Hand-over after the visit, novelty toy customer

The customer supplies a large toy group, and the range is renegotiated every year. They want a palm-sized caterpillar toy that crawls over a table, humps its back as it goes, and turns itself away from walls. It has no handset. They plan 200,000 a year over several colours. The colour mix is settled late, so the whole mechanism must be tried before any coloured part goes on.

What they ask for:
- It fits a clear dome with 130 x 35 x 35 mm inside, whatever position it stops in. Mass is 35 g at most.
- It crawls at 40 mm/s or more on a smooth table. It humps at least once every 1.5 s, and the back rises by 2.5 mm or more.
- It notices a pale wall before touching it, backs off and comes away at least 45 degrees round, with nobody steering.
- The eyes glow while it runs.
- It runs at 4.5 V from LR44 button cells (11.6 mm across, 5.4 mm thick), which they pack with all their small toys. One set gives at least an hour of crawling.
- A child will lean on its back with 20 N, and will push it along the table by hand, switched on or off. Neither may break it.
- It meets IEC 62115 for electric toys. A child must not reach the cells, the fastener must stay with its cover, and polarity must be marked.

It is used indoors, on tables and hard floors, among dust and crumbs. It won't be washed.

They have no preferred suppliers or processes. They want a design that a second factory could build without hand fitting.

## Design

**What the brief means in forces**

The front axle lies 29.5 mm from the nose and the rear axle 95.1 mm, 65.6 mm apart. A 20 N hand can land anywhere on the rear ring, from 48 to 72 mm. That puts up to 20 × 47.1/65.6 = 14 N on the front axle, or 20 × 42.7/65.6 = 13 N on the rear one. Crawling needs far less. The toy weighs about 0.28 N, so even with all of it on the front tyres and a friction of 0.8, the axle can use only 0.28 × 0.8 × 6 = 1.3 N mm.

**1. Drive in the head, cells in the tail.** A row of cells on edge above the gearbox would start at 23.8 mm, over the slots of the board. With a 1.1 mm roof it reaches 36.5 mm, and the limit is 35. Laid flat, the row is 34.8 mm long, about the length of the whole head. In the tail, three cells lie in line behind the hump. Gearbox and cell box are themselves the chassis, in 1 to 1.2 mm ABS. Steel floors of 35 x 20 x 1 mm under head and tail would add 2 × 5.5 = 11 g and bring the toy to 40 g, over the limit.

**2. One motor for everything.** A second motor would steer, but it needs another gear train and draws its own friction current, about 10 mA on top of 35 mA. The single coreless motor, 6 x 12 mm, is wound to 35 ohm, so a stall can't draw more than 4.5/35 = 129 mA from the small cells.

- Three stages of 8:36 and one of 8:42 give 478:1 to the crank. At 23,000 rpm that is 48 humps a minute.
- The crank gear drives the axle through a 15-tooth idler, at 273:1. The axle turns at 84 rpm, so tyres of 11.8 mm mean diameter run at 52 mm/s.
- At 87 % a mesh, the rated 0.05 N mm becomes 0.05 × 273 × 0.87⁶ = 5.9 N mm at the axle, against 1.3 needed. The crank takes an estimated 1 N mm and has 13.7.
- Module 0.3 keeps the centres at 6.6 and 7.5 mm. The 8-tooth pinions are shifted by 0.4 module to thicken their roots.

**3. A slip clutch on the front axle.** A child who leans and pushes can put 14 N × 0.8 × 6 mm = 67 N mm into the axle. At the 3.6 mm pitch radius of the axle gear that is 19 N on a tooth, and about 330 MPa at its root, where acetal yields at about 65. So the gear turns freely on the axle, and a 2 N spring holds it on four 45 degree dogs at 2.15 mm radius. With a friction of 0.27 it begins to slip at 2 × 2.15 × 1.27/0.73 = 7.5 N mm. The teeth of the axle gear then see 2.1 N and 37 MPa. This lies above the rated torque and below the 11.9 N mm of a stalled motor.

**4. A linkage, not a cam, for the hump.** A cam under the back only pushes up, and the light body might not fall again. Here a crank of 2.6 mm throw works a curved rod to the tail. An L-shaped link, tied to the head by a straight link, joins front ring and tail. Eight links and ten pins leave 3 × 7 − 2 × 10 = 1 freedom, so the crank sets neck, back and hip together. Between its ends the neck-to-hip distance goes from 41.8 to 36.2 mm, and the back hinge rises about 3 mm.

**5. Closed eyes at the back hinge.** The rear ring comes on from above, which suggests open hooks, but these let go when the toy is lifted by its back. Two acetal brackets are pinned to the front ring first, and then screwed up into the rear ring. The arch adds thrust to a hand's 20 N, so I allow twice that. Even on one bracket it presses with only 40/(1.6 × 1.8) = 14 MPa.

**6. Steering by the way of travel.** The right front tyre is 11.6 mm and the left 12 mm, so the front axle always pulls to one side. The rear wheels trail an upright king pin by 3.5 mm. Going forward, the side force holds them on the straight stop. In reverse it throws them to the other stop, at 32 degrees. The turning radius is then 62.1/tan 32° + 3.5/sin 32° = 106 mm. Two seconds back cover 104 mm, or 56 degrees. One rear wheel is loose on the axle, so the pair swivels without scrubbing.

**7. Seeing the wall.** A bumper would have to touch it. An infrared emitter looks out through the forehead, and a 38 kHz receiver sits behind a nose that passes infrared. Stray light inside the head would look like a wall, so a split tube and a visor on the gearbox enclose the emitter, and the shell is black under its paint. Two small red lamps light the smoked eyes.

**8. Cells out of reach.** The door hooks into the rear wall by two tabs that go right through it, and a captive screw holds its front. Plus and minus are moulded in the roof of the pocket.

**9. Wires that bend with the body.** Only two wires cross the hinges. They hang in an open loop, with 26 mm of wire between the clips, to take up the 5.6 mm of stretch. They come cut to length, with a ring printed where each clip grips them, so nobody has to judge the loop. At full stretch the clips are about 22 mm apart, so even rings laid 1 mm off at both ends leave 26 − 2 − 22 = 2 mm of slack. No lead goes to a shell.

**How the pieces are made**

- Shells, gearbox, rear chassis, cell door, chin, sensor ring and front wheels: moulded ABS. Seams lean forward for draft, and slides form side holes and eye seats. Only the four outer shells are painted.
- Motor pinion, first two compound gears, wheel of the last pinion and clutch hub: moulded PA6. Crank gear, idler, axle gear, links, swivel, brackets and rear wheels: moulded acetal. Gates of gears that bear on a face are sunk in dimples.
- Nose and eyes: moulded PC from polished cavities. Front tyres: moulded TPE.
- Shoulder pins for the hinges, the rear axle and the swivel's stop: 13 a toy, 2.6 million a year, so they are headed from wire in two lengths. Each stops on its own shoulder, which sets the end play without fitting. The front axle is headed too, and the king pin is cut from spring steel wire.
- Last pinion: drawn brass, cut to length and bored, with its wheel moulded on.
- Contacts: stamped phosphor bronze. Clutch spring: coiled stainless wire. Control board: FR4.
- Bought: motor, cells, switch, optical parts, gear pins, screws and the O-rings that serve as rear tyres.

**Assembly**

1. Press the gear pins into the left gearbox half, and lay in the gears and the axle with its clutch.
2. Pin on the links; seat board and emitter.
3. Press the motor into the right half and the pinion on its shaft, close with two screws, glue the eye lamps and press on the front wheels.
4. Build the rear chassis with contacts, switch and swivel, and pin it to the links.
5. Add the chin with nose and receiver. Solder all leads and try drive, sensor and lamps.
6. Fit head shell, front ring, brackets, rear ring and tail shell, in that order.
7. Put in the cells and screw the door shut. Changing cells is the only service meant for the user.

**Check against the brief**

| Target | Verdict |
|---|---|
| 130 x 35 x 35 mm | Met: about 115 mm when stretched, 30 x 30 mm |
| 35 g | Met on an estimate of 29 g; weigh the first toys |
| 40 mm/s | Met by calculation on fresh cells: 52 mm/s. Not shown for the whole hour: 40 mm/s takes 17,700 rpm, which is lost once the three cells together drop 0.7 V |
| Hump each 1.5 s, 2.5 mm | Rise met by calculation: about 3 mm. The 1.25 s holds on fresh cells, but a drop of 0.5 V brings it to 1.5 s. Measure the cells at 35 mA; if they drop further, the gear ratio must come down, for which there is torque to spare |
| Notices a wall, turns 45° | To be tested: 56° if the swivel swings at once. At 40 mm/s two seconds back give only 80/106 rad = 43°, so the toy must then back off for longer |
| Glowing eyes | To be tested: the lamps are there, but the smoked eyes dim them |
| 4.5 V from LR44, one hour | Voltage met with three cells. Time to be tested: 120 mAh/35 mA = 3.4 h on paper, but small cells sag |
| 20 N on the back | Not shown yet: the king pin sees 464 of 1000 MPa and the last pinion 66 of 200, but the crank gear's 54 of about 65 leaves out its sharp tooth roots and takes the lever as half the rise. The roots must be rounded, and the lever over a full turn, the links and their pin seats in ABS worked out for this load |
| Pushed by hand | To be tested: the clutch should keep the teeth near 37 MPa |
| IEC 62115 | To be tested; door, captive screw and marks are there |
| Tried before coloured parts | Missed in part: drive, sensor and lamps can be tried, but the two painted rings are links of the hump. Each must be split into a black link with the hinges and a painted cover, at the cost of two more mouldings. Head and tail shells must come free of the hinge pins that now run through them, so that all colour can go on last |
| 200,000 a year, no hand fitting | Met by calculation for the wire loop: the printed rings set it, with 2 mm of slack at worst. Open for the plain press fits of gear pins, king pin and motor pinion: they grip by 0.011 to 0.015 mm, so the tolerances of their moulded bores must be worked out |

**Weak spots I accept or must mend**

- The clutch guards only the axle. If a hand holds the hump still, the stalled motor puts 5 N on the last pinion. A 20 N hand that presses the hump down gives more. At the hinge its lever is half the 3 mm rise, but the front edge of the rear ring lies 30.5 mm from the hip instead of 23.5, so the lever there is 1.5 × 30.5/23.5 = 1.95 mm and the load 20 × 1.95/6.3 = 6.2 N. On teeth 1.4 mm wide that would be 85 MPa in the last pinion, where dry PA6 is near its limit at 69 and moist PA6 over it. The acetal teeth of the crank gear, 0.51 mm thick at the root, would see about 69 MPa, and they yield at about 65. So the last pinion is drawn brass, which yields above 200 MPa, and the crank gear is 1.8 mm wide; the wheel beside it is 0.2 mm thinner to make room. That leaves 85 × 1.4/1.8 = 66 MPa in the pinion and 69 × 1.4/1.8 = 54 MPa in the crank gear.
- Under 13 N the king pin's 0.6 mm flat presses on the swivel with 46 MPa. The trail also bends the pin, with 13 × 3.5/0.098 = 464 MPa, which may leave soft steel bent. So it is spring steel wire, which yields above 1000 MPa. Such wire takes no knurl, but the pin can't fall out even if its plain press goes slack: 3.7 mm of it sit in the chassis, and the swivel under it can drop only 0.3 mm before the head of the stop pin holds it.
- The swivel has an estimated 0.04 N mm to turn it against 0.015 of friction. Dust in the open seams could upset that, and crumbs can reach the gears through the window of the rod. Both must be run in dust and crumbs before release, and shielded if they stick.
- The linkage isn't sized for a hard pull or squeeze. If it breaks, a child can get at loose steel pins, so links and pin grips must be worked out for the pull and squeeze tests of toy safety, and may grow thicker.
- Dark walls echo poorly. The toy then pushes against them with slipping tyres.

The model that follows still lacks the changes to the four shells, rounded tooth roots on the crank gear and a linkage sized for the 20 N hand, pull and squeeze. It can't be released before all three are done.

design.py (build123d, millimetres) builds the pieces and their assembly, and ends with product, the parts list, where each made piece names the folder of its shop programs. Its other words: bodies: what moves as one, the first standing still; joins: how the copies of a body hold; joints: a tree, each at 0 in the pose drawn; holds_by: the pair that keeps a setting, or hand, or load; flexible: thin and springy; stops: copies that meet at the end of a range; loops: pins that close a linkage; couples: gears, screws, belts and cables; rolls: how it runs on the floor; cables: drawn only; order: each copy with the way it comes from, and how far; show: about six seconds of the product at work; set: formed after fitting; along: threaded on before the wire is fixed; yearly: how many are made in a year; spec: the ratings, loads, sizes and flows of such a product; drives: what moves each axis. Part 1 of 3:

FILE: design.py
"""Ghost Bug: a crawling caterpillar toy that humps its back and turns away from walls.

x runs from the nose to the tail, z is up. Side-view places are (x, z) pairs.
"""
import functools
import math
from bisect import bisect
from itertools import accumulate

from build123d import *


LOW = (Align.CENTER, Align.CENTER, Align.MIN)
HIGH = (Align.CENTER, Align.CENTER, Align.MAX)
SIDES = (-1, 1)


def step(start, length, angle):
    """The place that lies a length from start, in the direction of an angle."""
    return (start[0] + length * math.cos(math.radians(angle)), start[1] + length * math.sin(math.radians(angle)))


def heading(a, b):
    return math.degrees(math.atan2(b[1] - a[1], b[0] - a[0]))


def knee(a, from_a, b, from_b, hand):
    """The place at given distances from a and b; hand 1 lies left of the way from a to b."""
    span = math.dist(a, b)
    return step(a, from_a, heading(a, b) + hand * math.degrees(math.acos((from_a**2 + span**2 - from_b**2) / (2 * from_a * span))))


def less(a, b):
    return (a[0] - b[0], a[1] - b[1])


def xyz(place, y=0):
    return (place[0], y, place[1])


# ---------------------------------------------------------------- body axes
NECK = (40.5, 5.3)
BACK = (55, 22)  # under the front of the rear ring
HIP = (78.5, 5.9)
NECK_RANGE, BACK_RANGE, HIP_RANGE = [-8.22, 3.83], [-6.05, 14.37], [-7.47, 2.21]  # the throw of the crank sets these

# ---------------------------------------------------------------- skin
WALL = 1.1
COLLAR_WALL = 1.0
FLANK_DRAFT = 0.035  # the flanks draw in by this share of the width, from floor to crown
LEAN, LEAN_Z = 0.025, 13  # seams lean forward about this height, for draft
# Rows: x, half width, height, fullness of the arch
HEAD_ROWS = [(0.5, 7.9, 15.1, 2.9), (2, 8.2, 14.7, 2.9), (4, 9, 14.6, 2.8), (5.6, 9.7, 15.6, 2.5), (8, 10.6, 20.1, 2.1), (10.7, 11.7, 22.7, 2.1), (13.5, 12.7, 24.5, 2.4), (16, 13.3, 25.4, 2.8), (19, 13.6, 26.2, 3.3),
             (22.5, 14.2, 27, 3.5), (27, 14.6, 28.5, 3.7), (31.5, 14.6, 29.6, 4.1), (34.5, 14.2, 28.7, 4.4), (35.7, 13.4, 27.2, 4.5)]
HEAD_COLLAR = [(33, 12.1, 25.1, 4.5), (38, 12.1, 25.1, 4.5), (44, 12.05, 24.8, 4.5)]  # slides under the front ring
FRONT_ROWS = [(37.4, 13.6, 26.9, 4.5), (39, 13.6, 26.9, 4.5), (42.5, 13.7, 27.1, 4.5), (46, 13.5, 26.7, 4.5), (48.1, 12.9, 25.8, 4.5)]
FRONT_COLLAR = [(45, 11.8, 23.1, 4.5), (48, 11.8, 23.1, 4.5), (52, 11.8, 23.1, 4.5)]  # slides under the rear ring
REAR_ROWS = [(48, 13.3, 26.2, 4.5), (50.5, 13.3, 26.2, 4.5), (55, 13.8, 26.5, 4.5), (58.5, 13.6, 26.2, 4.5), (61.3, 12.8, 25.3, 4.5), (63, 12.9, 25.2, 4.5), (66.5, 13.3, 25.3, 4.5), (70, 12.9, 24.6, 4.5), (72.2, 12.1, 23.5, 4.5)]
REAR_COLLAR = [(69, 10.6, 21.7, 4.5), (74, 10.6, 21.6, 4.5), (78, 10.4, 21, 4.4), (82, 10, 20.4, 4.3)]  # slides under the tail
TAIL_ROWS = [(73.5, 12.1, 23.4, 4.5), (75.5, 12.1, 23.3, 4.5), (79.5, 11.9, 22.8, 4.4), (83, 11.1, 21.4, 4.1), (86, 9.8, 19.5, 4), (89, 9.8, 19.1, 4), (92, 9.2, 17.9, 4), (94.5, 8.3, 16.3, 3.8), (97.5, 8.2, 15.7, 3.8),
             (101.5, 7, 13.6, 3.6), (104, 7, 13.2, 3.6), (107.5, 6.2, 11.6, 3.4), (109.5, 4.5, 8.5, 3), (110.5, 1.6, 2, 2.6)]
# Swellings, on both flanks: centre, height, reach forward, reach backward, reach round the body
HEAD_SWELLS = [((15, 6.6, 22), 2.3, 1.5, 4.2, 2.6),  # peak of the brow
               ((15.6, 8.9, 20.3), 1.4, 1.4, 4.6, 2.4),  # the brow arches down
               ((16.6, 10.8, 18.2), 1.15, 1.5, 4.6, 2.4),  # and round the eye
               ((17.2, 12, 15.5), 0.65, 1.6, 3, 2.4),  # foot of the brow
               ((18, 11.8, 18.2), 0.45, 3, 3, 3),  # blends the rim of the eye into the cheek
               ((13.5, 12, 9.5), 0.8, 4, 3.5, 4.5),  # cheek
               ((18.7, 13.4, 7), -0.6, 1.2, 1.5, 5)]  # crease between the cheek lobes
FRONT_SWELLS = [((43.5, 13.3, 12), 0.55, 3.6, 3.6, 4.2)]  # the segment bulges over its skirt
# Lower edges: notch, middle of a lobe, notch, ...
HEAD_RIM = [(1.7, 16), (3, 10.2), (6.5, 7.2), (10, 6.1), (14, 5.7), (16.5, 6.1), (18.7, 7.4), (21, 6), (24, 5), (26.5, 5.2), (29, 6.7), (31.5, 8.2), (34, 8.6), (36, 8.3), (37.6, 7.4), (38.1, 6.4), (38.3, 5.3), (40.5, 3.1), (42.7, 5.3)]
FRONT_RIM = [(37.4, 4.6), (38.1, 3.8), (39, 3.7), (40.5, 3.1), (42, 3.7), (44.8, 4), (47.4, 4.4), (47.9, 5.6), (48.2, 7), (49.6, 7.6), (51, 8.4)]
REAR_RIM = [(49, 28), (49.2, 18), (50.1, 6.3), (55.5, 4.3), (61.3, 6.6), (66.6, 4.6), (72, 6.6), (74.2, 6.7), (76.4, 5.9), (78.5, 3.8), (80.6, 5.9)]
TAIL_RIM = [(73.5, 5), (78.5, 3.8), (86, 5.5), (90.3, 4.6), (94.5, 4.5), (98, 3.7), (101.5, 3.7), (106, 2.7), (111, 2.9)]
HEAD_COLLAR_END, FRONT_COLLAR_END, REAR_COLLAR_END = 42.6, 50.8, 77.4
BEAD_WIDTH, BEAD_HEIGHT = 1.6, 0.25
HEAD_BEADS, FRONT_BEADS, REAR_BEADS, TAIL_BEADS = [34.8], [38.4, 47.2], [51.2, 62], [74.5, 86.6, 95.1, 102.1, 106.6]
SKIRT_X, SKIRT_Z, SKIRT_RIDGE_D = (38.4, 47.2), 8.1, 1.3  # the ridge above the straight skirt of the front ring
WART_X, WART_LENGTH, WART_WIDTH, WART_HEIGHT = 32.7, 5.2, 2.8, 0.5  # ovals, sunk into the skin
WART_LEVELS = [11, 15.3, 19.6, 23.6]

# ---------------------------------------------------------------- face
EYE, EYE_Y = (18, 18.2), 13.4
EYE_D, EYE_STEM_D, EYE_SEAT, EYE_STEM = 2.6, 1.8, 0.6, 1.2
EYE_RIM_D, EYE_FOOT_D, EYE_RIM_DEPTH = 4.1, 6, 2
PORT, PORT_TILT = (6.4, 17.3), 16
PORT_D, PORT_LIP, PORT_MOUTH_D, PORT_THROAT_D = 6.2, 1, 4.8, 2.2
PORT_TUBE_D, PORT_TUBE = 5, 1.2  # spigot of the sensor ring, short enough to drop past the emitter
NOSE, NOSE_R, NOSE_HALF_WIDTH, NOSE_WALL = (5, 8.1), 5, 6.2, 1.1
NUB_D, NUB_Y, NUB_TIP = 1.8, 2.2, (0, 5.3)
NOSE_NECK, NOSE_TAB, NOSE_TAB_Y = 3.2, 1.1, 7.2  # two tabs hold the nose between chin and head shell
NOSE_TAB_X, NOSE_TAB_Z, NOSE_TAB_HEIGHT, NOSE_PLAY, NOSE_RIB_Y = NOSE[0] + NOSE_NECK + NOSE_TAB / 2, 4.9, 5.6, 0.1, 6.9
GLUE_GAP = 0.12

# ---------------------------------------------------------------- pins and screws
# Shoulder pins: the knurled tip passes the running holes untouched, and the shoulder stops the press, which leaves the end play.
PIN_D, TIP_D, PIN_HEAD_D, PIN_HEAD, PIN_POINT, PIN_PLAY = 1.6, 1.2, 2.3, 0.5, 0.2, 0.15
PIVOT_PIN, LONG_PIN = (2.8, 5), (5.8, 7.8)  # from under the head to the shoulder, and to the point
PRESS_FIT = 0.015  # under the plain tip; the crests of its knurl, 1.35 across, bite in and hold it, and are not drawn
RUN_D, SEAT_D, PRESS_D = 1.75, PIN_D + 0.03, TIP_D - PRESS_FIT  # holes that turn on a pin, that steady its shank, and that grip its tip
NECK_BOSS_D, NECK_BOSS_Y = 4, 14.4
HIP_BOSS_D, HIP_BOSS_Y = 3.6, 12
PILOT_D, PILOT_DEPTH, CLEAR_D, BOSS_D = 1.35, 5.6, 1.9, 3.4  # for 1.7 tapping screws
HEAD_SCREW, HEAD_SCREW_Z = (12.3, 8.1), 4.9  # x and y of the pair, and the seat of their heads
TAIL_SCREW_X, TAIL_SCREW_Z = 104.2, 4.4
PLATE = 1.0  # walls of the chassis and gearbox
LUG = 1.2
KNUCKLE_D, KNUCKLE_Y = 3.8, 3.2  # back hinge
BRACKET, BRACKET_FOOT, BRACKET_Z, BRACKET_SCREW_Y, BRACKET_PILOT = 1.8, 2.2, 17.8, 8, 4.4  # its closed eyes are two brackets, screwed up to posts of the rear ring
BRACKET_Y = KNUCKLE_Y + PIN_PLAY
JAW, JAW_Z = 1.5, 21.5  # ribs before and behind each eye take the pull and push of the hinge
TONGUE_RIB = [(44.9, 26), (46.3, 19.3), (52.5, 17), (52, 22.5), (47.3, 22.5), (47.3, 25.6)]
CROSS_RIB = (49.3, 18.9)  # its front face and lower edge
LIFT_PIN = (53, 15.5)  # the L link on the front ring
EYE_R = 1.8  # of every link
LUG_Y, LINK_BOSS = 0.1, 3  # face of the lugs that the links lie against, and length of the bosses that grip their pins
STRAIGHT_LINK, L_LINK, ROD = 2.4, 1.8, 1.8  # thicknesses of the links
L_LINK_Y = LUG_Y + PIN_PLAY
ROD_Y = L_LINK_Y + L_LINK + PIN_PLAY


def side_plane(y):
    """Side-view sketch plane at y; it extrudes toward -y."""
    return Plane.XZ.offset(-y)


def along_y(place, y, turn=0, way=1):
    """A place whose z axis lies across the body, turned as seen from the -y side."""
    return Location(Plane(xyz(place, y), x_dir=xyz(step((0, 0), 1, turn)), z_dir=(0, way, 0)))


# Where the heads of the pins bear
NECK_PINS = [along_y(NECK, s * (NECK_BOSS_Y - PIN_HEAD), way=s) for s in SIDES]
BACK_PINS = [along_y(BACK, s * (BRACKET_Y + BRACKET + PIN_PLAY), way=s) for s in SIDES]
HIP_PINS = [along_y(HIP, s * (HIP_BOSS_Y - PIN_HEAD), way=s) for s in SIDES]


def pin_seat(pin, past):
    """The hole that holds a shoulder pin, from under its head: a seat for the shank, a step for the shoulder, and the grip, which runs past the point."""
    shoulder, length = pin
    with BuildPart() as part:
        Cone(SEAT_D / 2, SEAT_D / 2 + shoulder / 100, shoulder, align=HIGH)
        Cylinder(PRESS_D / 2, length + past, align=HIGH)
    return part.part


def row_at(rows, x):
    """Half width, height and fullness at x, on curves through the rows that never overshoot them."""
    k = min(max(bisect([r[0] for r in rows], x) - 1, 0), len(rows) - 2)
    a, b = rows[k], rows[k + 1]
    h = b[0] - a[0]
    t = min(max((x - a[0]) / h, 0), 1)

    def rate(j, i):
        p, q = [(rows[n + 1][i] - rows[n][i]) / (rows[n + 1][0] - rows[n][0]) for n in (max(j - 1, 0), min(j, len(rows) - 2))]
        return 2 * p * q / (p + q) if p * q > 0 else 0

    return [(1 + 2 * t) * (1 - t) ** 2 * a[i] + t * (1 - t) ** 2 * h * rate(k, i) + t * t * (3 - 2 * t) * b[i] + t * t * (t - 1) * h * rate(k + 1, i) for i in (1, 2, 3)]


def swelling(swells, x, across):
    """How far the skin stands out from its rows at a place."""
    return sum(high * math.exp(-((x - c[0]) / (fore if x < c[0] else aft)) ** 2 - (math.dist(across, c[1:]) / reach) ** 2) for c, high, fore, aft, reach in swells)


def arch(rows, x, swells=(), wall=0, count=9):
    """One flank of the section at x as (y, z), from the floor to the crown; with a wall, of its inside."""
    width, top, full = row_at(rows, x)
    ball = [(wall * math.sin(math.radians(a)), wall * math.cos(math.radians(a))) for a in range(-80, 81, 10)] if wall > 0 else [(0, wall)]
    inner_width, inner_top = [min(row_at(rows, x + dx)[i] - depth for dx, depth in ball) for i in (0, 1)]
    rises = [math.sin(k * math.pi / 200) for k in range(101)]
    shares = [(math.sqrt(1 - s**full) * (1 - FLANK_DRAFT * s), s) for s in rises]
    run = [0, *accumulate(math.hypot((b[0] - a[0]) * width, (b[1] - a[1]) * top) for a, b in zip(shares, shares[1:]))]
    points = []
    for k in range(count + 1):
        i = min(bisect(run, run[-1] * k / count), 100) - 1
        (u0, v0), (u1, v1), length = shares[i], shares[i + 1], run[i + 1] - run[i]
        t = (run[-1] * k / count - run[i]) / length
        u, v = u0 + (u1 - u0) * t, v0 + (v1 - v0) * t
        out = ((v1 - v0) * top / length, (u0 - u1) * width / length) if k < count else (0, 1)
        swell = min(swelling(swells, x + dx, (u * width, v * top)) for dx in (-0.7 * wall, 0, 0.7 * wall))
        y, z = u * inner_width + out[0] * swell, v * inner_top + out[1] * swell
        if wall > 0 and points:  # the inside never widens upward: the core draws out below
            y = min(y, points[-1][0] - 0.015 * (z - points[-1][1]))
        points.append((y, z))
    return points


def section(rows, x, swells=(), wall=0, count=9):
    flank = arch(rows, x, swells, wall, count)
    points = [(x - LEAN * (z - LEAN_Z), y, z) for y, z in flank + [(-y, z) for y, z in flank[-2::-1]]]
    keel = (x + LEAN * (LEAN_Z + 2 + wall), 0, -2 - wall)
    return Wire([Edge.make_spline([Vector(p) for p in points], parameters=list(range(len(points)))), Edge.make_line(points[-1], keel), Edge.make_line(keel, points[0])])


def skin(rows, start=None, end=None, swells=(), wall=0, count=9, pitch=1.3):
    """The solid that is lofted through the rows from start to end; with a wall, the room inside it."""
    start, end = start or rows[0][0], end or rows[-1][0]
    fine = [start + (end - start) * k / 200 for k in range(201)]
    run = [0, *accumulate(math.hypot(b - a, (row_at(rows, b + wall)[1] - row_at(rows, a + wall)[1]) / 2) for a, b in zip(fine, fine[1:]))]
    number = max(round(run[-1] / pitch), 3)
    stations = []
    for k in range(number + 1):
        i = min(bisect(run, run[-1] * k / number), 200) - 1
        stations.append(fine[i] + (fine[i + 1] - fine[i]) * (run[-1] * k / number - run[i]) / (run[i + 1] - run[i]))
    return Solid.make_loft([section(rows, x, swells, wall, count) for x in stations])


def bead(rows, x, swells=()):
    """A raised band round a segment."""
    return Solid.make_loft([section(rows, x + dx * BEAD_WIDTH / 2, swells, -BEAD_HEIGHT * rise) for dx, rise in ((-1, -1), (0, 1), (1, -1))])


def under(rim):
    """All that lies below a scalloped lower edge."""
    with BuildPart() as part:
        with BuildSketch(Plane.XZ):
            with BuildLine():
                for k in range(0, len(rim) - 2, 2):
                    ThreePointArc(*rim[k : k + 3])
                Polyline(rim[-1], (140, rim[-1][1]), (140, -30), (-30, -30), (-30, rim[0][1]), rim[0])
            make_face()
        extrude(amount=40, both=True)
    return part.part


def belt(*circles):
    """The face inside a belt round circles (centre, radius), given anticlockwise."""
    ways = [heading(a, b) - math.degrees(math.acos((ra - rb) / math.dist(a, b))) for (a, ra), (b, rb) in zip(circles, circles[1:] + circles[:1])]
    with BuildSketch() as sketch:
        with BuildLine():
            for k, (centre, radius) in enumerate(circles):
                arrive, leave = ways[k - 1], ways[k - 1] + (ways[k] - ways[k - 1]) % 360
                ThreePointArc(*[step(centre, radius, a) for a in (arrive, (arrive + leave) / 2, leave)])
                Line(step(centre, radius, leave), step(*circles[(k + 1) % len(circles)], leave))
        make_face()
    return sketch.sketch


def port_place(depth=0):
    """On the axis of the sensor port, which looks forward and a little upward."""
    return along_y(PORT, 0) * Location((0, 0, 0), (0, 0, PORT_TILT)) * Location((depth, 0, 0), (0, -90, 0))


def port_hole():
    """Level, so that a side pin draws out over the snout; the slanted spigot of the sensor ring just passes."""
    with BuildPart() as part:
        with BuildSketch(Plane.YZ.offset(PORT[0] + PORT_TUBE_D)):
            with Locations((0, PORT[1] - 0.1)):
                Circle(PORT_TUBE_D / 2 + 0.13)
            with Locations((0, PORT[1] - PORT_TUBE_D / 2 - 0.05)):
                Rectangle(PORT_D, 1, align=(Align.CENTER, Align.MAX), mode=Mode.SUBTRACT)
        extrude(amount=-30)
    return part.part


def pivot_boss(place, diameter, face_y):
    """The pair of bosses at a side pivot, and the holes through them for the pins."""
    with BuildPart() as bosses:
        with Locations(*[along_y(place, s * face_y, way=s) for s in SIDES]):
            Cone(diameter / 2 + 0.2, diameter / 2, 2, align=HIGH)
        fillet(bosses.edges().filter_by(GeomType.CIRCLE).group_by(SortBy.RADIUS)[0], 0.35)
    with BuildPart() as holes:
        with Locations(*[along_y(place, s * face_y, way=s) for s in SIDES]):
            Cylinder(PIN_HEAD_D / 2 + 0.1, 2 * (PIN_HEAD + 0.2))
            Cylinder(RUN_D / 2, 6)
    return bosses.part, holes.part


def screw_post(floor, height, depth):
    """An upright boss with its pilot hole, standing on z = floor."""
    with BuildPart() as post:
        with Locations((0, 0, floor)):
            Cone(BOSS_D / 2, BOSS_D / 2 + height / 70, height, align=LOW)
            Cone(PILOT_D / 2, PILOT_D / 2 - depth / 110, depth, align=LOW, mode=Mode.SUBTRACT)
    return post.part


# ---------------------------------------------------------------- shells
@functools.cache
def head_outside():
    with BuildPart() as part:
        add(skin(HEAD_ROWS, swells=HEAD_SWELLS, count=18, pitch=1))
        add(skin(HEAD_COLLAR, end=HEAD_COLLAR_END, pitch=3))
        add([bead(HEAD_ROWS, x) for x in HEAD_BEADS])
        # rims of the eyes
        with BuildPart() as rims:
            with Locations(*[along_y(EYE, s * EYE_Y, way=s) for s in SIDES]):
                Cone(EYE_FOOT_D / 2, EYE_RIM_D / 2, EYE_RIM_DEPTH, align=HIGH)
            fillet(rims.edges().filter_by(GeomType.CIRCLE).group_by(SortBy.RADIUS)[0], 0.6)
            with Locations(*[along_y(EYE, s * (EYE_Y - EYE_RIM_DEPTH), way=s) for s in SIDES]):
                Cone(EYE_FOOT_D / 2 + 0.2, EYE_FOOT_D / 2, 1.5, align=HIGH)
        # a row of warts before the neck
        flank = arch(HEAD_ROWS, WART_X, HEAD_SWELLS, count=120)
        for level in WART_LEVELS:
            k = bisect([z for y, z in flank], level)
            slope = heading(flank[k - 1], flank[k + 1])
            y, z = step(flank[k], WART_WIDTH / 2 - WART_HEIGHT, slope + 90)
            for s in SIDES:
                way = (0, s * math.cos(math.radians(slope)), math.sin(math.radians(slope)))
                place = Plane((WART_X - LEAN * (z - LEAN_Z), s * y, z), x_dir=way, z_dir=(1, 0, 0))
                with BuildSketch(place):
                    Ellipse(WART_LENGTH / 2, WART_WIDTH / 2)
                    split(bisect_by=Plane.XZ, keep=Keep.TOP if s > 0 else Keep.BOTTOM)
                revolve(axis=Axis(place.origin, way))
        # seat of the sensor ring
        with Locations(port_place()):
            Cone(PORT_D / 2 + 0.9, PORT_D / 2 + 0.1, 2, align=HIGH)
            Cone(PORT_D / 2 + 0.1, PORT_D / 2 + 0.5, 2.5, align=LOW, mode=Mode.SUBTRACT)
        add(port_hole(), mode=Mode.SUBTRACT)
        # seats of the eyes, and the holes that the neck pins pass
        with Locations(*[along_y(EYE, s * EYE_Y, way=s) for s in SIDES]):
            Cylinder((EYE_D + GLUE_GAP) / 2, 2 * EYE_SEAT, mode=Mode.SUBTRACT)
            Cylinder((EYE_STEM_D + GLUE_GAP) / 2, 9, mode=Mode.SUBTRACT)
        with Locations(along_y(NECK, 0)):
            Cylinder(PIN_D / 2 + 0.04, 30, mode=Mode.SUBTRACT)
    return part.part


@functools.cache
def head_room():
    with BuildPart() as part:
        add(skin(HEAD_ROWS, start=0.9, end=HEAD_ROWS[-1][0] - WALL, swells=HEAD_SWELLS, wall=WALL, count=18, pitch=1))
        add(skin(HEAD_COLLAR, end=HEAD_COLLAR_END + 1, wall=COLLAR_WALL, pitch=3))
        # two screw posts, each tied to the cheek by a rib
        floor = HEAD_SCREW_Z + PLATE + LUG
        with Locations(*[(HEAD_SCREW[0], s * HEAD_SCREW[1]) for s in SIDES]):
            add(screw_post(floor, 16, 7), mode=Mode.SUBTRACT)
        with BuildSketch(Plane.XY.offset(floor + 0.3)):
            with Locations(*[(HEAD_SCREW[0], s * (HEAD_SCREW[1] + 3.2)) for s in SIDES]):
                Rectangle(PLATE, 4)
        extrude(amount=12, taper=-0.6, mode=Mode.SUBTRACT)
        # a rib runs from each post to the snout; its notch takes a tab of the nose and holds it down in the chin
        with BuildPart(mode=Mode.SUBTRACT):
            with BuildSketch(Plane.XY.offset(floor + 0.2)):
                with Locations(*[(HEAD_SCREW[0] - PILOT_D / 2 - 0.15, s * NOSE_RIB_Y) for s in SIDES]):
                    Rectangle(10, PLATE, align=(Align.MAX, Align.CENTER))
            extrude(amount=14, taper=-0.55)
            with BuildSketch(Plane.XY.offset(NOSE_TAB_Z + NOSE_TAB_HEIGHT)):
                with Locations((NOSE_TAB_X, 0)):
                    Rectangle(NOSE_TAB + 2 * NOSE_PLAY, 20)
            extrude(amount=-NOSE_TAB_HEIGHT, taper=-1, mode=Mode.SUBTRACT)
    return part.part


def make_head_shell():
    with BuildPart() as part:
        add(head_outside())
        add(head_room(), mode=Mode.SUBTRACT)
        add(under(HEAD_RIM), mode=Mode.SUBTRACT)
    return part.part


@functools.cache
def front_outside():
    bosses, holes = pivot_boss(NECK, NECK_BOSS_D, NECK_BOSS_Y)
    with BuildPart() as part:
        add(skin(FRONT_ROWS, swells=FRONT_SWELLS, count=12))
        add(skin(FRONT_COLLAR, end=FRONT_COLLAR_END, pitch=3))
        add([bead(FRONT_ROWS, x, FRONT_SWELLS) for x in FRONT_BEADS])
        # ridge above the skirt
        for s in SIDES:
            for k in range(7):
                x = SKIRT_X[0] + (SKIRT_X[1] - SKIRT_X[0]) * k / 6
                y, z = min(arch(FRONT_ROWS, x, FRONT_SWELLS, count=120), key=lambda p: abs(p[1] - SKIRT_Z))
                with BuildSketch(Plane.YZ.offset(x - LEAN * (z - LEAN_Z))):
                    with Locations((s * (y - SKIRT_RIDGE_D / 2 + BEAD_HEIGHT - 0.1 * (k in (0, 6))), SKIRT_Z)):
                        Circle(SKIRT_RIDGE_D / 2)
            loft()
        add(bosses)
        add(holes, mode=Mode.SUBTRACT)
    return part.part


@functools.cache
def front_room():
    with BuildPart() as part:
        add(skin(FRONT_ROWS, start=FRONT_ROWS[0][0] - 1, end=FRONT_ROWS[-1][0] - WALL, wall=WALL))
        add(skin(FRONT_COLLAR, end=FRONT_COLLAR_END + 0.3, wall=COLLAR_WALL, pitch=3))
    return part.part


@functools.cache
def front_tongue():
    """Reaches from the collar under the rear ring; it carries the back hinge and the L link."""
    roof = FRONT_COLLAR[0][2] - COLLAR_WALL / 2 - 0.2
    with BuildPart() as part:
        with BuildSketch(side_plane(KNUCKLE_Y)):
            with Locations(BACK):
                Circle(KNUCKLE_D / 2)
            with Locations((FRONT_COLLAR_END - 1.5, roof)):
                Rectangle(BACK[0] - FRONT_COLLAR_END + 1.5, 1.3, align=(Align.MIN, Align.CENTER))
        extrude(amount=2 * KNUCKLE_Y)
        with BuildSketch(side_plane(LUG_Y)):
            add(belt((LIFT_PIN, EYE_R - 0.4), (BACK, KNUCKLE_D / 2 - 0.6), ((FRONT_COLLAR_END - 0.7, roof - 0.2), 0.6), ((FRONT_COLLAR_END - 0.4, CROSS_RIB[1] - 0.8), 0.5)))
        extrude(amount=2.8)
        # a rib carries the tongue up to the roof of the ring
        with BuildPart():
            with BuildSketch(Plane.XZ):
                Polygon(*TONGUE_RIB, align=None)
            extrude(amount=5, both=True)
            with BuildSketch(Plane.XY.offset(TONGUE_RIB[0][1])):
                with Locations((FRONT_COLLAR_END, LUG_Y - 0.75)):
                    Rectangle(20, 1.4)
            extrude(amount=-10, taper=0.6, mode=Mode.INTERSECT)
        # a cross rib spreads its load round the collar
        with BuildPart():
            with BuildSketch(Plane.XY.offset(CROSS_RIB[1])):
                with Locations((CROSS_RIB[0], 0)):
                    Rectangle(3, 20, align=(Align.MIN, Align.CENTER))
            extrude(amount=4, taper=-0.6)
            add(skin(FRONT_COLLAR, end=FRONT_COLLAR_END, wall=COLLAR_WALL / 2, pitch=3), mode=Mode.INTERSECT)
        with Locations(along_y(LIFT_PIN, LUG_Y)):
            Cylinder(EYE_R - 0.1, LINK_BOSS, align=HIGH)
        with Locations(along_y(LIFT_PIN, ROD_Y), *BACK_PINS):
            add(pin_seat(PIVOT_PIN, 0.6), mode=Mode.SUBTRACT)
    return part.part


def make_front_ring():
    with BuildPart() as part:
        add(front_outside())
        add(front_room(), mode=Mode.SUBTRACT)
        add(under(FRONT_RIM), mode=Mode.SUBTRACT)
        add(front_tongue())
    return part.part


def behind_rear_collar():
    """The collar is cut back above its ears."""
    with BuildPart() as part:
        with BuildSketch(Plane.XZ):
            Polygon((HIP[0] + 2.6, HIP[1] + 1), (90, HIP[1] + 1), (90, 30), (REAR_COLLAR_END - 2.4, 30), align=None)
        extrude(amount=20, both=True)
    return part.part


@functools.cache
def rear_outside():
    with BuildPart() as part:
        add(skin(REAR_COLLAR, end=HIP[0] + 2.1, pitch=3))
        add(behind_rear_collar(), mode=Mode.SUBTRACT)
        add(skin(REAR_ROWS))
        add([bead(REAR_ROWS, x) for x in REAR_BEADS])
        with Locations(along_y(HIP, 0)):
            Cylinder(RUN_D / 2, 30, mode=Mode.SUBTRACT)
    return part.part


@functools.cache
def rear_room():
    with BuildPart() as part:
        add(skin(REAR_ROWS, start=REAR_ROWS[0][0] + 0.4, end=REAR_ROWS[-1][0] - WALL, wall=WALL))
        add(skin(REAR_COLLAR, end=HIP[0] + 3, wall=COLLAR_WALL, pitch=3))
        # on each side a screw post for the hinge bracket, tied to the flank, and a jaw before and behind its eye
        with Locations(*[(BACK[0], s * BRACKET_SCREW_Y) for s in SIDES]):
            add(screw_post(BRACKET_Z, 8, BRACKET_PILOT), mode=Mode.SUBTRACT)
        with BuildSketch(Plane.XY.offset(BRACKET_Z + 0.3)):
            with Locations(*[(BACK[0], s * (BRACKET_SCREW_Y + 3.2)) for s in SIDES]):
                Rectangle(PLATE, 4)
        extrude(amount=6, taper=-0.6, mode=Mode.SUBTRACT)
        with BuildSketch(Plane.XY.offset(JAW_Z)):
            start, end, face = BRACKET_Y + 0.15, BRACKET_SCREW_Y - 0.4, EYE_R + 0.05
            Polygon(*[(BACK[0] + x, y) for x, y in ((face, start), (face + JAW, start), (face + JAW, end), (0.9, end), (0.9, end - 1), (face, end - 1))], align=None)
            mirror(about=Plane.YZ.offset(BACK[0]))
            mirror(about=Plane.XZ)
        extrude(amount=5, taper=-0.6, mode=Mode.SUBTRACT)
    return part.part


def make_rear_ring():
    with BuildPart() as part:
        add(rear_outside())
        add(rear_room(), mode=Mode.SUBTRACT)
        add(under(REAR_RIM), mode=Mode.SUBTRACT)
    return part.part


def make_hinge_bracket():
    """A closed eye for one pin of the back hinge, with a foot for its screw. The origin is the middle of the hinge."""
    floor, middle = BRACKET_Z - BRACKET_FOOT - BACK[1], BRACKET_Y + BRACKET / 2
    with BuildPart() as part:
        with BuildSketch(Plane.XY.offset(floor)):
            with Locations((0, middle)):
                Rectangle(2 * EYE_R + 0.18, BRACKET + 0.14)
        extrude(amount=EYE_R - floor, taper=0.6)
        fillet(part.edges().filter_by(Axis.Y).group_by(Axis.Z)[-1], 0.8)
        with BuildSketch(Plane.XY.offset(floor)):
            with Locations((0, BRACKET_SCREW_Y)):
                Rectangle(2 * EYE_R + 0.1, BRACKET_SCREW_Y - middle, align=(Align.CENTER, Align.MAX))
                Circle(EYE_R + 0.05)
                Circle(CLEAR_D / 2, mode=Mode.SUBTRACT)
        extrude(amount=BRACKET_FOOT)
        with Locations(along_y((0, 0), middle)):
            Cylinder(RUN_D / 2, 2 * BRACKET, mode=Mode.SUBTRACT)
    return part.part


@functools.cache
def tail_outside():
    bosses, holes = pivot_boss(HIP, HIP_BOSS_D, HIP_BOSS_Y)
    with BuildPart() as part:
        add(skin(TAIL_ROWS, pitch=1.1))
        add([bead(TAIL_ROWS, x) for x in TAIL_BEADS])
        add(bosses)
        add(holes, mode=Mode.SUBTRACT)
    return part.part


@functools.cache
def tail_room():
    with BuildPart() as part:
        add(skin(TAIL_ROWS, start=TAIL_ROWS[0][0] - 1, end=TAIL_ROWS[-1][0] - WALL - 0.3, wall=WALL, pitch=1.1))
        with Locations((TAIL_SCREW_X, 0)):
            add(screw_post(TAIL_SCREW_Z + PLATE, 10, 6.5), mode=Mode.SUBTRACT)
    return part.part


def make_tail_shell():
    with BuildPart() as part:
        add(tail_outside())
        add(tail_room(), mode=Mode.SUBTRACT)
        add(under(TAIL_RIM), mode=Mode.SUBTRACT)
    return part.part


# ---------------------------------------------------------------- nose, sensor ring, eyes
def nose_ball(inset, past=0):
    """The ball with its neck: round from the side, a little wider from the front."""
    radius, length = NOSE_R - inset, NOSE_NECK + NOSE_TAB + past
    with BuildPart() as part:
        with BuildSketch(Plane.XZ):
            with BuildLine():
                RadiusArc((-radius, 0), (0, -radius), -radius)
                Polyline((0, -radius), (length, -radius - length / 90), (length, 0), (-radius, 0))
            make_face()
        revolve(axis=Axis.X)
        scale(by=(1, (NOSE_HALF_WIDTH - inset) / radius, 1), about=(0, 0, 0))
    return part.part


def make_nose():
    tip = less(NUB_TIP, NOSE)
    with BuildPart() as part:
        add(nose_ball(0))
        with BuildPart(mode=Mode.PRIVATE) as nub:
            Cone(NUB_D / 2, NUB_D / 2 + 0.1, 3.4, align=LOW)
            fillet(nub.edges().sort_by(Axis.Z)[0], NUB_D / 2 - 0.1)
        with Locations(*[Location((tip[0], s * NUB_Y, tip[1]), (0, 90, 0)) for s in SIDES]):
            add(nub.part)
        # two tabs stand in the knobs of the chin, and the ribs of the head shell come down over them
        with BuildPart() as tabs:
            with Locations((NOSE_TAB_X - NOSE[0], 0, NOSE_TAB_Z - NOSE[1])):
                Box(NOSE_TAB, 2 * NOSE_TAB_Y, NOSE_TAB_HEIGHT, align=LOW)
            chamfer(tabs.edges().filter_by(Axis.Y).group_by(Axis.Z)[-1], 0.3)
        add(nose_ball(NOSE_WALL, 1), mode=Mode.SUBTRACT)
    return part.part


LED_D, LED_FLANGE_D, LED_FLANGE, LED_BODY = 3, 3.8, 1, 4.2  # 3 mm (T-1) lamp
EMITTER_DEPTH = 5.3  # of its flange behind the sensor ring


def make_sensor_ring():
    with BuildPart() as part:
        with BuildSketch(Plane.XZ) as profile:
            Polygon((PORT_THROAT_D / 2, -0.9), (LED_D / 2, -PORT_TUBE), (PORT_TUBE_D / 2 - 0.2, -PORT_TUBE), (PORT_TUBE_D / 2, 0.2 - PORT_TUBE), (PORT_TUBE_D / 2, 0),
                    (PORT_D / 2, 0), (PORT_D / 2, PORT_LIP), (PORT_MOUTH_D / 2, PORT_LIP), (PORT_THROAT_D / 2, -0.5), align=None)
            fillet(profile.vertices().group_by(Axis.Y)[-1], 0.35)
        revolve()
    return part.part


def make_eye():
    with BuildPart() as part:
        with BuildSketch(Plane.XZ):
            with BuildLine():
                Polyline((EYE_D / 2, 0), (EYE_D / 2, -EYE_SEAT), (EYE_STEM_D / 2, -EYE_SEAT), (EYE_STEM_D / 2, -EYE_SEAT - EYE_STEM), (0, -EYE_SEAT - EYE_STEM), (0, 0.8))
                TangentArc((0, 0.8), (EYE_D / 2, 0), tangent=(1, 0))
            make_face()
        revolve()
    return part.part


# ---------------------------------------------------------------- gear train
MODULE, PRESSURE_ANGLE, BACKLASH = 0.3, 20, 0.02  # the play of the bores adds to the backlash
PINION_TEETH, WHEEL_TEETH, CRANK_TEETH, IDLER_TEETH, AXLE_TEETH = 8, 36, 42, 15, 24
SHIFT = 0.4  # added to the pinions and the idler, taken from the wheels
WHEEL_WIDTH, PINION_WIDTH, THRUST_COLLAR, STAGE_PITCH = 1.2, 1.9, 0.15, 1.7
LAST_WIDTH, HUB_LENGTH = 1.4, 1.5  # crank gear, idler and axle gear
CRANK_MORE, LAST_WHEEL_WIDTH = 0.4, 1.0  # the teeth of the crank gear reach this much further left, and the wheel of the last pinion is thinner to make room
LAST_WHEEL_SHRINK = 0.01  # grips the last pinion, on which the wheel is moulded
GEAR_PIN_D, GEAR_PIN, GEAR_BORE, GEAR_PIN_FIT = 1, 10, 1.1, 0.011
END_PLAY = 0.1
DIMPLE_D, DIMPLE = 0.8, 0.3  # sinks the scar of each gear's gate below its running face
COMPOUND_GATE, IDLER_GATE, AXLE_GATE = (3.2, 0, 0), (1.4, 0, LAST_WIDTH), (2.6, 0, LAST_WIDTH)
BOX_Y = 5.2  # inner faces of the gearbox
MOTOR_D, MOTOR_LENGTH, MOTOR_SHAFT_D, MOTOR_SHAFT, MOTOR_FLAT, MOTOR_Y = 6, 12, 0.8, 4, 0.1, -3
CRANK_RATIO = (WHEEL_TEETH / PINION_TEETH) ** 3 * CRANK_TEETH / PINION_TEETH  # 478 to 1
AXLE_RATIO = CRANK_RATIO * AXLE_TEETH / CRANK_TEETH  # 273 to 1, so 1.75 turns of the wheels to a hump


def centres(a, b):
    return MODULE * (a + b) / 2


def tip_radius(teeth):
    return MODULE * (teeth / 2 + (0.9 + SHIFT if teeth < 17 else 1 - SHIFT))


def meshed(place, teeth, turn, other_place, other_teeth):
    """How the other gear stands when its teeth lie in this one's gaps."""
    way = heading(place, other_place)
    return way + 180 + 180 / other_teeth + (way - turn) * teeth / other_teeth


TYRE_D, TYRE_WIDTH, RIM_D, RIM_FLANGE_D, FRONT_WHEEL_WIDTH, FRONT_WHEEL_Y = 12, 2.1, 9.2, 10.6, 3, 6.6
# The right tyre is a little smaller, so the front axle always tries to run a curve, and the rear wheels hold it straight. Their side force
# turns round with the way of travel: it holds the swivel on its straight stop going forward, and throws it to the other going back.
SMALL_TYRE_D = 11.6
AXLE = (29.5, TYRE_D / 2)
MOTOR = (19, 7.2)
FIRST = step(MOTOR, centres(PINION_TEETH, WHEEL_TEETH), 79)
SECOND = step(FIRST, centres(PINION_TEETH, WHEEL_TEETH), -3)
THIRD = step(SECOND, centres(PINION_TEETH, WHEEL_TEETH), -4)
CRANK = step(THIRD, centres(PINION_TEETH, CRANK_TEETH), -8)
IDLER = knee(AXLE, centres(AXLE_TEETH, IDLER_TEETH), CRANK, centres(IDLER_TEETH, CRANK_TEETH), -1)
STAGES = [FIRST, SECOND, THIRD]
STAGE_Y = [-BOX_Y + END_PLAY + THRUST_COLLAR + k * STAGE_PITCH for k in range(4)]  # where each plane of wheels begins

# ---------------------------------------------------------------- slip clutch on the front axle
AXLE_BOSS_Y, AXLE_SHOULDER_Y, AXLE_SEAT_D, AXLE_COLLAR_D, AXLE_COLLAR = 4.8, 6.5, 2, 3.2, 0.5
DOGS, DOG_R, DOG_LENGTH, DOG_WIDTH, DOG_HEIGHT = 4, 2.15, 1.1, 1.4, 0.3
CLUTCH_D, CLUTCH_DISC, CLUTCH_HUB_D, CLUTCH_FIT, CLUTCH_Y = 5.6, 1, 3.4, 0.04, STAGE_Y[3] + LAST_WIDTH
SPRING_D, SPRING_WIRE, SPRING_COILS, SPRING_FREE = 2.9, 0.3, 4, 4.8
SPRING_Y = -AXLE_BOSS_Y + PIN_PLAY + AXLE_COLLAR
SPRING_FITTED = round(STAGE_Y[3] - HUB_LENGTH - SPRING_Y, 2)

# ---------------------------------------------------------------- arching linkage
FOOT_PIN, CORNER_PIN, TAIL_PIN = (52.5, 4), (58, 16), (61, 5.5)
CRANK_THROW, CRANK_PIN_D, ROD_LENGTH, ROD_BOW = 2.6, 2.4, 22, 0.8
CRANK_PIN = knee(CRANK, CRANK_THROW, TAIL_PIN, ROD_LENGTH, 1)
CRANK_GATE = (CRANK_THROW, 0, ROD_Y + ROD + 0.15 - STAGE_Y[3])  # the end of the crank pin
LINK_WIDTH, LINK_SET_BACK, ROD_WIDTH, CORNER_R, CORNER_FILLET = 2.8, 0.3, 3, 2.3, 2.8
FOOT_PLACE, CORNER_PLACE, TAIL_PLACE = along_y(FOOT_PIN, L_LINK_Y), along_y(CORNER_PIN, ROD_Y), along_y(TAIL_PIN, ROD_Y + ROD + PIN_PLAY)  # heads of the pins
CRANK_PLACE = along_y(CRANK, STAGE_Y[3] + LAST_WIDTH - PIN_HEAD)

CRANK_TURN = heading(CRANK, CRANK_PIN)
IDLER_TURN = meshed(CRANK, CRANK_TEETH, CRANK_TURN, IDLER, IDLER_TEETH)
AXLE_TURN = meshed(IDLER, IDLER_TEETH, IDLER_TURN, AXLE, AXLE_TEETH)
THIRD_TURN = meshed(CRANK, CRANK_TEETH, CRANK_TURN, THIRD, PINION_TEETH)
SECOND_TURN = meshed(THIRD, WHEEL_TEETH, THIRD_TURN, SECOND, PINION_TEETH)
FIRST_TURN = meshed(SECOND, WHEEL_TEETH, SECOND_TURN, FIRST, PINION_TEETH)
MOTOR_TURN = meshed(FIRST, WHEEL_TEETH, FIRST_TURN, MOTOR, PINION_TEETH)


def gear_face(teeth):
    """Involute teeth, the first on the x axis."""
    shift, angle = SHIFT if teeth < 17 else -SHIFT, math.radians(PRESSURE_ANGLE)
    pitch = MODULE * teeth / 2
    base, root, tip = pitch * math.cos(angle), pitch - MODULE * (1.25 - shift), tip_radius(teeth)
    thick = MODULE * (math.pi / 2 + 2 * shift * math.tan(angle)) - BACKLASH
    foot = base if base > root + 0.05 else root

    def flank(radius, tooth, way):
        roll = math.acos(min(base / radius, 1))
        half = thick / (2 * pitch) + math.tan(angle) - angle - math.tan(roll) + roll
        return step((0, 0), radius, 360 * tooth / teeth + way * math.degrees(half))

    with BuildSketch() as sketch:
        with BuildLine():
            for k in range(teeth):
                for way in SIDES:
                    ThreePointArc(*[flank(r, k, way) for r in (foot, (foot + tip) / 2, tip)])
                Line(flank(tip, k, -1), flank(tip, k, 1))
                floor = [flank(root, k, 1), flank(root, k + 1, -1)]
                Polyline(*([flank(foot, k, 1), *floor, flank(foot, k + 1, -1)] if foot > root else floor))
        make_face()
    return sketch.sketch


MOTOR_PINION, PINION_FIT = 1.5, 0.015


def make_motor_pinion():
    with BuildPart() as part:
        extrude(gear_face(PINION_TEETH), MOTOR_PINION, dir=(0, 0, 1))
        with BuildSketch():
            Circle((MOTOR_SHAFT_D - PINION_FIT) / 2)
            split(bisect_by=Plane.YZ.offset(MOTOR_SHAFT_D / 2 - MOTOR_FLAT), keep=Keep.BOTTOM)
        extrude(amount=MOTOR_PINION, mode=Mode.SUBTRACT)
    return part.part


def make_compound_gear():
    with BuildPart() as part:
        extrude(gear_face(WHEEL_TEETH), WHEEL_WIDTH, dir=(0, 0, 1))
        extrude(gear_face(PINION_TEETH), WHEEL_WIDTH + PINION_WIDTH, dir=(0, 0, 1))
        Cylinder(1.6, THRUST_COLLAR, align=HIGH)
        Cylinder(GEAR_BORE / 2, 10, mode=Mode.SUBTRACT)
        with Locations(COMPOUND_GATE):
            Cylinder(DIMPLE_D / 2, 2 * DIMPLE, mode=Mode.SUBTRACT)
    return part.part


def make_last_pinion():
    """A length of drawn brass with eight teeth, bored; its ends bear on the gearbox."""
    with BuildPart() as part:
        extrude(gear_face(PINION_TEETH), THRUST_COLLAR + WHEEL_WIDTH + PINION_WIDTH, dir=(0, 0, 1))
        Cylinder(GEAR_BORE / 2, 10, mode=Mode.SUBTRACT)
    return part.part


def make_last_wheel():
    """Moulded on the last pinion, and carried round by its teeth."""
    with BuildPart() as part:
        extrude(gear_face(WHEEL_TEETH), LAST_WHEEL_WIDTH, dir=(0, 0, 1))
        extrude(gear_face(PINION_TEETH).scale(1 - LAST_WHEEL_SHRINK), LAST_WHEEL_WIDTH, dir=(0, 0, 1), mode=Mode.SUBTRACT)
        with Locations(COMPOUND_GATE):
            Cylinder(DIMPLE_D / 2, 2 * DIMPLE, mode=Mode.SUBTRACT)
    return part.part


def hub_gear(teeth, bore, more=0):
    """With more, the teeth also reach back over the hub."""
    with BuildPart() as part:
        extrude(Location((0, 0, -more)) * gear_face(teeth), LAST_WIDTH + more, dir=(0, 0, 1))
        Cylinder(bore / 2 + 0.85, HUB_LENGTH, align=HIGH)
        Cylinder(bore / 2, 10, mode=Mode.SUBTRACT)
        chamfer(part.edges().filter_by(GeomType.CIRCLE).group_by(Axis.Z)[0].sort_by(SortBy.RADIUS)[0], 0.15)
    return part.part


def make_idler():
    with BuildPart() as part:
        add(hub_gear(IDLER_TEETH, GEAR_BORE))
        with Locations(IDLER_GATE):
            Cylinder(DIMPLE_D / 2, 2 * DIMPLE, mode=Mode.SUBTRACT)
    return part.part


def dogs(spare):
    """The ramped dogs of the clutch, hanging from z = 0; with spare, their pockets."""
    with BuildPart() as part:
        with BuildSketch():
            with PolarLocations(DOG_R, DOGS, start_angle=180 / DOGS):
                Rectangle(DOG_LENGTH + 2 * spare, DOG_WIDTH + spare / 2)
        extrude(amount=-DOG_HEIGHT - spare / 2, taper=45)
    return part.part


def make_axle_gear():
    with BuildPart() as part:
        add(hub_gear(AXLE_TEETH, AXLE_SEAT_D + 0.12))
        with Locations((0, 0, LAST_WIDTH)):
            add(dogs(0.1), mode=Mode.SUBTRACT)
        with Locations(AXLE_GATE):
            Cylinder(DIMPLE_D / 2, 2 * DIMPLE, mode=Mode.SUBTRACT)
    return part.part


def make_clutch_hub():
    """Pressed on the middle knurl of the axle, up to its shoulder."""
    with BuildPart() as part:
        Cylinder(CLUTCH_D / 2, CLUTCH_DISC, align=LOW)
        Cylinder(CLUTCH_HUB_D / 2, AXLE_BOSS_Y - PIN_PLAY - CLUTCH_Y, align=LOW)
        Cylinder((PIN_D - CLUTCH_FIT) / 2, 10, mode=Mode.SUBTRACT)
        chamfer(part.edges().group_by(Axis.Z)[0].sort_by(SortBy.RADIUS)[0], 0.1)
        add(dogs(0))
    return part.part


def make_clutch_spring():
    with BuildPart() as part:
        Cylinder(SPRING_D / 2, SPRING_FITTED, align=LOW)
        Cylinder(SPRING_D / 2 - SPRING_WIRE, SPRING_FITTED, align=LOW, mode=Mode.SUBTRACT)
    return part.part


def make_crank_gear():
    with BuildPart() as part:
        add(hub_gear(CRANK_TEETH, PIN_D + 0.1, CRANK_MORE))
        with Locations((CRANK_THROW, 0, 0)):
            Cylinder(CRANK_PIN_D / 2 + 0.5, ROD_Y - END_PLAY - STAGE_Y[3], align=LOW)
            Cylinder(CRANK_PIN_D / 2, CRANK_GATE[2], align=LOW)
        chamfer(part.edges().sort_by(Axis.Z)[-1], 0.15)
        with Locations((0, 0, LAST_WIDTH - PIN_HEAD - END_PLAY)):
            Cylinder(PIN_HEAD_D / 2 + 0.07, 5, align=LOW, mode=Mode.SUBTRACT)
        with Locations(CRANK_GATE):
            Cylinder(DIMPLE_D / 2, 2 * DIMPLE, mode=Mode.SUBTRACT)
    return part.part


def make_curved_rod():
    """From the crank pin to the tail pin; it bows under the pin of the front ring."""
    with BuildPart() as part:
        with BuildSketch():
            with BuildLine(mode=Mode.PRIVATE):
                bow = ThreePointArc((0, 0), (ROD_LENGTH / 2, ROD_BOW), (ROD_LENGTH, 0))
            SlotArc(bow, ROD_WIDTH)
            Circle(CRANK_PIN_D / 2 + 1.1)
            with Locations((ROD_LENGTH, 0)):
                Circle(EYE_R)
                Circle(RUN_D / 2, mode=Mode.SUBTRACT)
            Circle((CRANK_PIN_D + 0.15) / 2, mode=Mode.SUBTRACT)
        extrude(amount=ROD)
    return part.part


def make_straight_link():
    length = math.dist(FOOT_PIN, CORNER_PIN)
    with BuildPart() as part:
        with BuildSketch():
            SlotCenterPoint((length / 2, -LINK_SET_BACK), (0, -LINK_SET_BACK), LINK_WIDTH)  # set back, clear of the boss of the front ring
            Circle(EYE_R)
            Circle(RUN_D / 2, mode=Mode.SUBTRACT)
        extrude(amount=STRAIGHT_LINK)
        with Locations((length, 0, 0)):
            Cylinder(EYE_R, LINK_BOSS, align=LOW)
        with Locations(Location((length, 0, LUG_Y - ROD_Y), (180, 0, 0))):
            add(pin_seat(PIVOT_PIN, 0.6), mode=Mode.SUBTRACT)
    return part.part


def make_l_link():
    """Its corner is the origin; the short leg goes to the front ring, the long one to the tail."""
    ends = [less(LIFT_PIN, CORNER_PIN), less(TAIL_PIN, CORNER_PIN)]
    with BuildPart() as part:
        with BuildSketch() as sketch:
            for end in ends:
                add(belt(((0, 0), CORNER_R), (end, EYE_R)))
            fillet(sketch.vertices().sort_by_distance((-1.5, -2.5))[0], CORNER_FILLET)  # inside the corner
            with Locations((0, 0), *ends):
                Circle(RUN_D / 2, mode=Mode.SUBTRACT)
        extrude(amount=L_LINK)
    return part.part


def headed_pin(shoulder, length):
    """Its thin tip is knurled and grips the inner piece."""
    with BuildPart() as part:
        Cylinder(TIP_D / 2, length, align=HIGH)
        chamfer(part.edges().sort_by(Axis.Z)[0], PIN_POINT)
        Cylinder(PIN_D / 2, shoulder, align=HIGH)
        Cylinder(PIN_HEAD_D / 2, PIN_HEAD, align=LOW)
        fillet(part.edges().sort_by(Axis.Z)[-1], PIN_HEAD / 2)
    return part.part


def make_pivot_pin():
    return headed_pin(*PIVOT_PIN)


def make_long_pin():
    return headed_pin(*LONG_PIN)


def dowel(diameter, length):
    with BuildPart() as part:
        Cylinder(diameter / 2, length, align=LOW)
        chamfer(part.edges().filter_by(GeomType.CIRCLE), diameter / 10)
    return part.part


AXLE_END = FRONT_WHEEL_Y + FRONT_WHEEL_WIDTH
# Steps of the axle from the left, as diameter and end: knurled tip, journal, collar, seat of spring and gear, knurl and journal, knurled tip
AXLE_STEPS = [(TIP_D, -AXLE_SHOULDER_Y), (PIN_D, SPRING_Y - AXLE_COLLAR), (AXLE_COLLAR_D, SPRING_Y), (AXLE_SEAT_D, CLUTCH_Y), (PIN_D, AXLE_SHOULDER_Y), (TIP_D, AXLE_END)]


def axle_profile():
    """As (r, z), from one end of the axis to the other."""
    starts = [PIN_POINT - AXLE_END] + [end for diameter, end in AXLE_STEPS]
    steps = [(diameter / 2, min(z, AXLE_END - PIN_POINT)) for (diameter, end), start in zip(AXLE_STEPS, starts) for z in (start, end)]
    return [(0, -AXLE_END), (TIP_D / 2 - PIN_POINT, -AXLE_END), *steps, (TIP_D / 2 - PIN_POINT, AXLE_END), (0, AXLE_END)]


def make_front_axle():
    """Wheels and clutch hub each stop on a shoulder, and no knurl touches a bearing on its way in. Collar and hub locate it in the gearbox."""
    with BuildPart() as part:
        with BuildSketch(Plane.XZ):
            Polygon(*axle_profile(), align=None)
        revolve()
    return part.part

def make_front_wheel():
    """The tyre is stretched on from the inner side, up to the flange."""
    with BuildPart() as part:
        with BuildSketch(Plane.XZ):
            hub = AXLE_SHOULDER_Y - FRONT_WHEEL_Y
            Polygon((PRESS_D / 2 + 0.08, hub), (1.7, hub), (1.7, FRONT_WHEEL_WIDTH - PLATE), (RIM_D / 2 - PLATE, FRONT_WHEEL_WIDTH - PLATE), (RIM_D / 2 - PLATE, 0), (RIM_D / 2 - 0.25, 0), (RIM_D / 2, 0.25), (RIM_D / 2, TYRE_WIDTH),
                    (RIM_FLANGE_D / 2, TYRE_WIDTH), (RIM_FLANGE_D / 2, FRONT_WHEEL_WIDTH), (PRESS_D / 2, FRONT_WHEEL_WIDTH), (PRESS_D / 2, 0), align=None)
        revolve()
    return part.part


def front_tyre(diameter):
    with BuildPart() as part:
        Cylinder(diameter / 2, TYRE_WIDTH, align=LOW)
        fillet(part.edges().filter_by(GeomType.CIRCLE), 0.4)
        Cylinder((RIM_D - 0.25) / 2, 10, mode=Mode.SUBTRACT)
    return part.part


def make_tyre():
    return front_tyre(TYRE_D)


def make_small_tyre():
    return front_tyre(SMALL_TYRE_D)


# ---------------------------------------------------------------- gearbox, which is the front chassis
DRAFT = 0.7
BOX_WALL, TOOTH_ROOM, RIB = 1.1, 0.3, 1.2
BOX_FILLET = 0.3  # inside the left half, which carries the gears; a larger one would touch the first wheel
OUTER_Y = BOX_Y + BOX_WALL
GEAR_PINS = list(zip([*STAGES, IDLER], (-8.3, -7.4, -6.9, -5.3)))  # place and left end, which is pressed to the floor of a blind hole
PIN_ROOM, LEAD_IN = 0.5, 0.35  # beyond the right end, for a pin 0.25 over its length; at the mouths of the right half
BOX_PEGS, PEG_D, PEG, PEG_PLAY, PEG_BOSS_D = [(30.6, 20), (40.3, 3)], 1.2, 3.6, 0.14, 3.2  # they enter the right half before the gear pins do
SHROUD_D, SHROUD_DEPTH = 5.2, 1.7  # a split tube holds the emitter and keeps its light off the receiver
SHROUD_WEB, SHROUD_WEB_Z, SHROUD_WEB_HEIGHT = [(10, 2), (13, 2), (13.2, OUTER_Y), (13.9, OUTER_Y)], 12.6, 1.8  # its edge as (x, y)
VISOR, VISOR_Z, VISOR_HEIGHT = [(6.4, 1.2), (7, 2.6), SHROUD_WEB[0]], 13.4, 1  # runs on from the web under the gap at the sensor ring, and shades the nose
LAMP_POST, LAMP_POST_D, LAMP_POST_Y = (18.3, 18), 2.2, 10.2  # each eye lamp stands on the gearbox, behind its eye
FORK, CHIN_KEY_Y = 3.8, 9.8  # length of the lug for a head screw; a key of the chin stands in its open end
BOX_SCREWS, BOX_SCREW = [(15.8, 19.7), (45.2, 3.6)], 10
OUTRIGGER_D, OUTRIGGER_FOOT_D, OUTRIGGER_Y = 3.8, 5.4, 10.85
CUP_Y, MOTOR_GRIP = MOTOR_Y + MOTOR_LENGTH, 2.8
BOARD_X, BOARD_Z, BOARD_LENGTH, BOARD_WIDTH, BOARD = 25, 21.8, 18, 13.5, 0.8
BOARD_CORNER, BOARD_SLOT, POST_X, POST_LENGTH = 3.5, 0.95, 27.5, 5
WIRE_CLIP, WIRE_D, CLIP_GAP, LAMP_WIRE_D = (39, 16.5), 0.5, 0.8, 0.25  # the gap pinches two wires by 0.2
WIRE_LOOP = [(53.2, 6.4), (49.3, 4.5), (45.5, 6.1), (44.6, 10.3), (43.8, 14.5)]  # the supply wires hang free for 26 mm, from the rear clip to this one
PAD_PITCH = 1.5  # solder pads of the wires, from the middle of the board
SENSOR_PADS = [(-7.5, k * PAD_PITCH) for k in range(-2, 3)]  # receiver out, emitter anode and cathode, receiver minus and plus
MOTOR_PADS = [(-2.8 + k * PAD_PITCH, 5.2) for k in range(2)]
LAMP_PADS = [[(-5.65 + k * PAD_PITCH, s * 4.6) for k in range(2)] for s in SIDES]  # cathode and anode of each eye
SUPPLY_PADS = [(6.3 + k * PAD_PITCH, -5.2) for k in range(2)]  # plus, minus
ROD_WINDOW = [(45, 15.6), (45, 6.25), (47.4, 4.5), (51, 4.5), (51, 15.6)]


def box_outline(inset):
    """Round the gears, the motor and the two screws."""
    room = TOOTH_ROOM + BOX_WALL - inset
    return belt((MOTOR, MOTOR_D / 2 + BOX_WALL - inset), (AXLE, tip_radius(AXLE_TEETH) + room), (BOX_SCREWS[1], 2.4 - inset), (CRANK, tip_radius(CRANK_TEETH) + room),
                (BOX_SCREWS[0], 2.05 - inset), (FIRST, tip_radius(WHEEL_TEETH) + room))
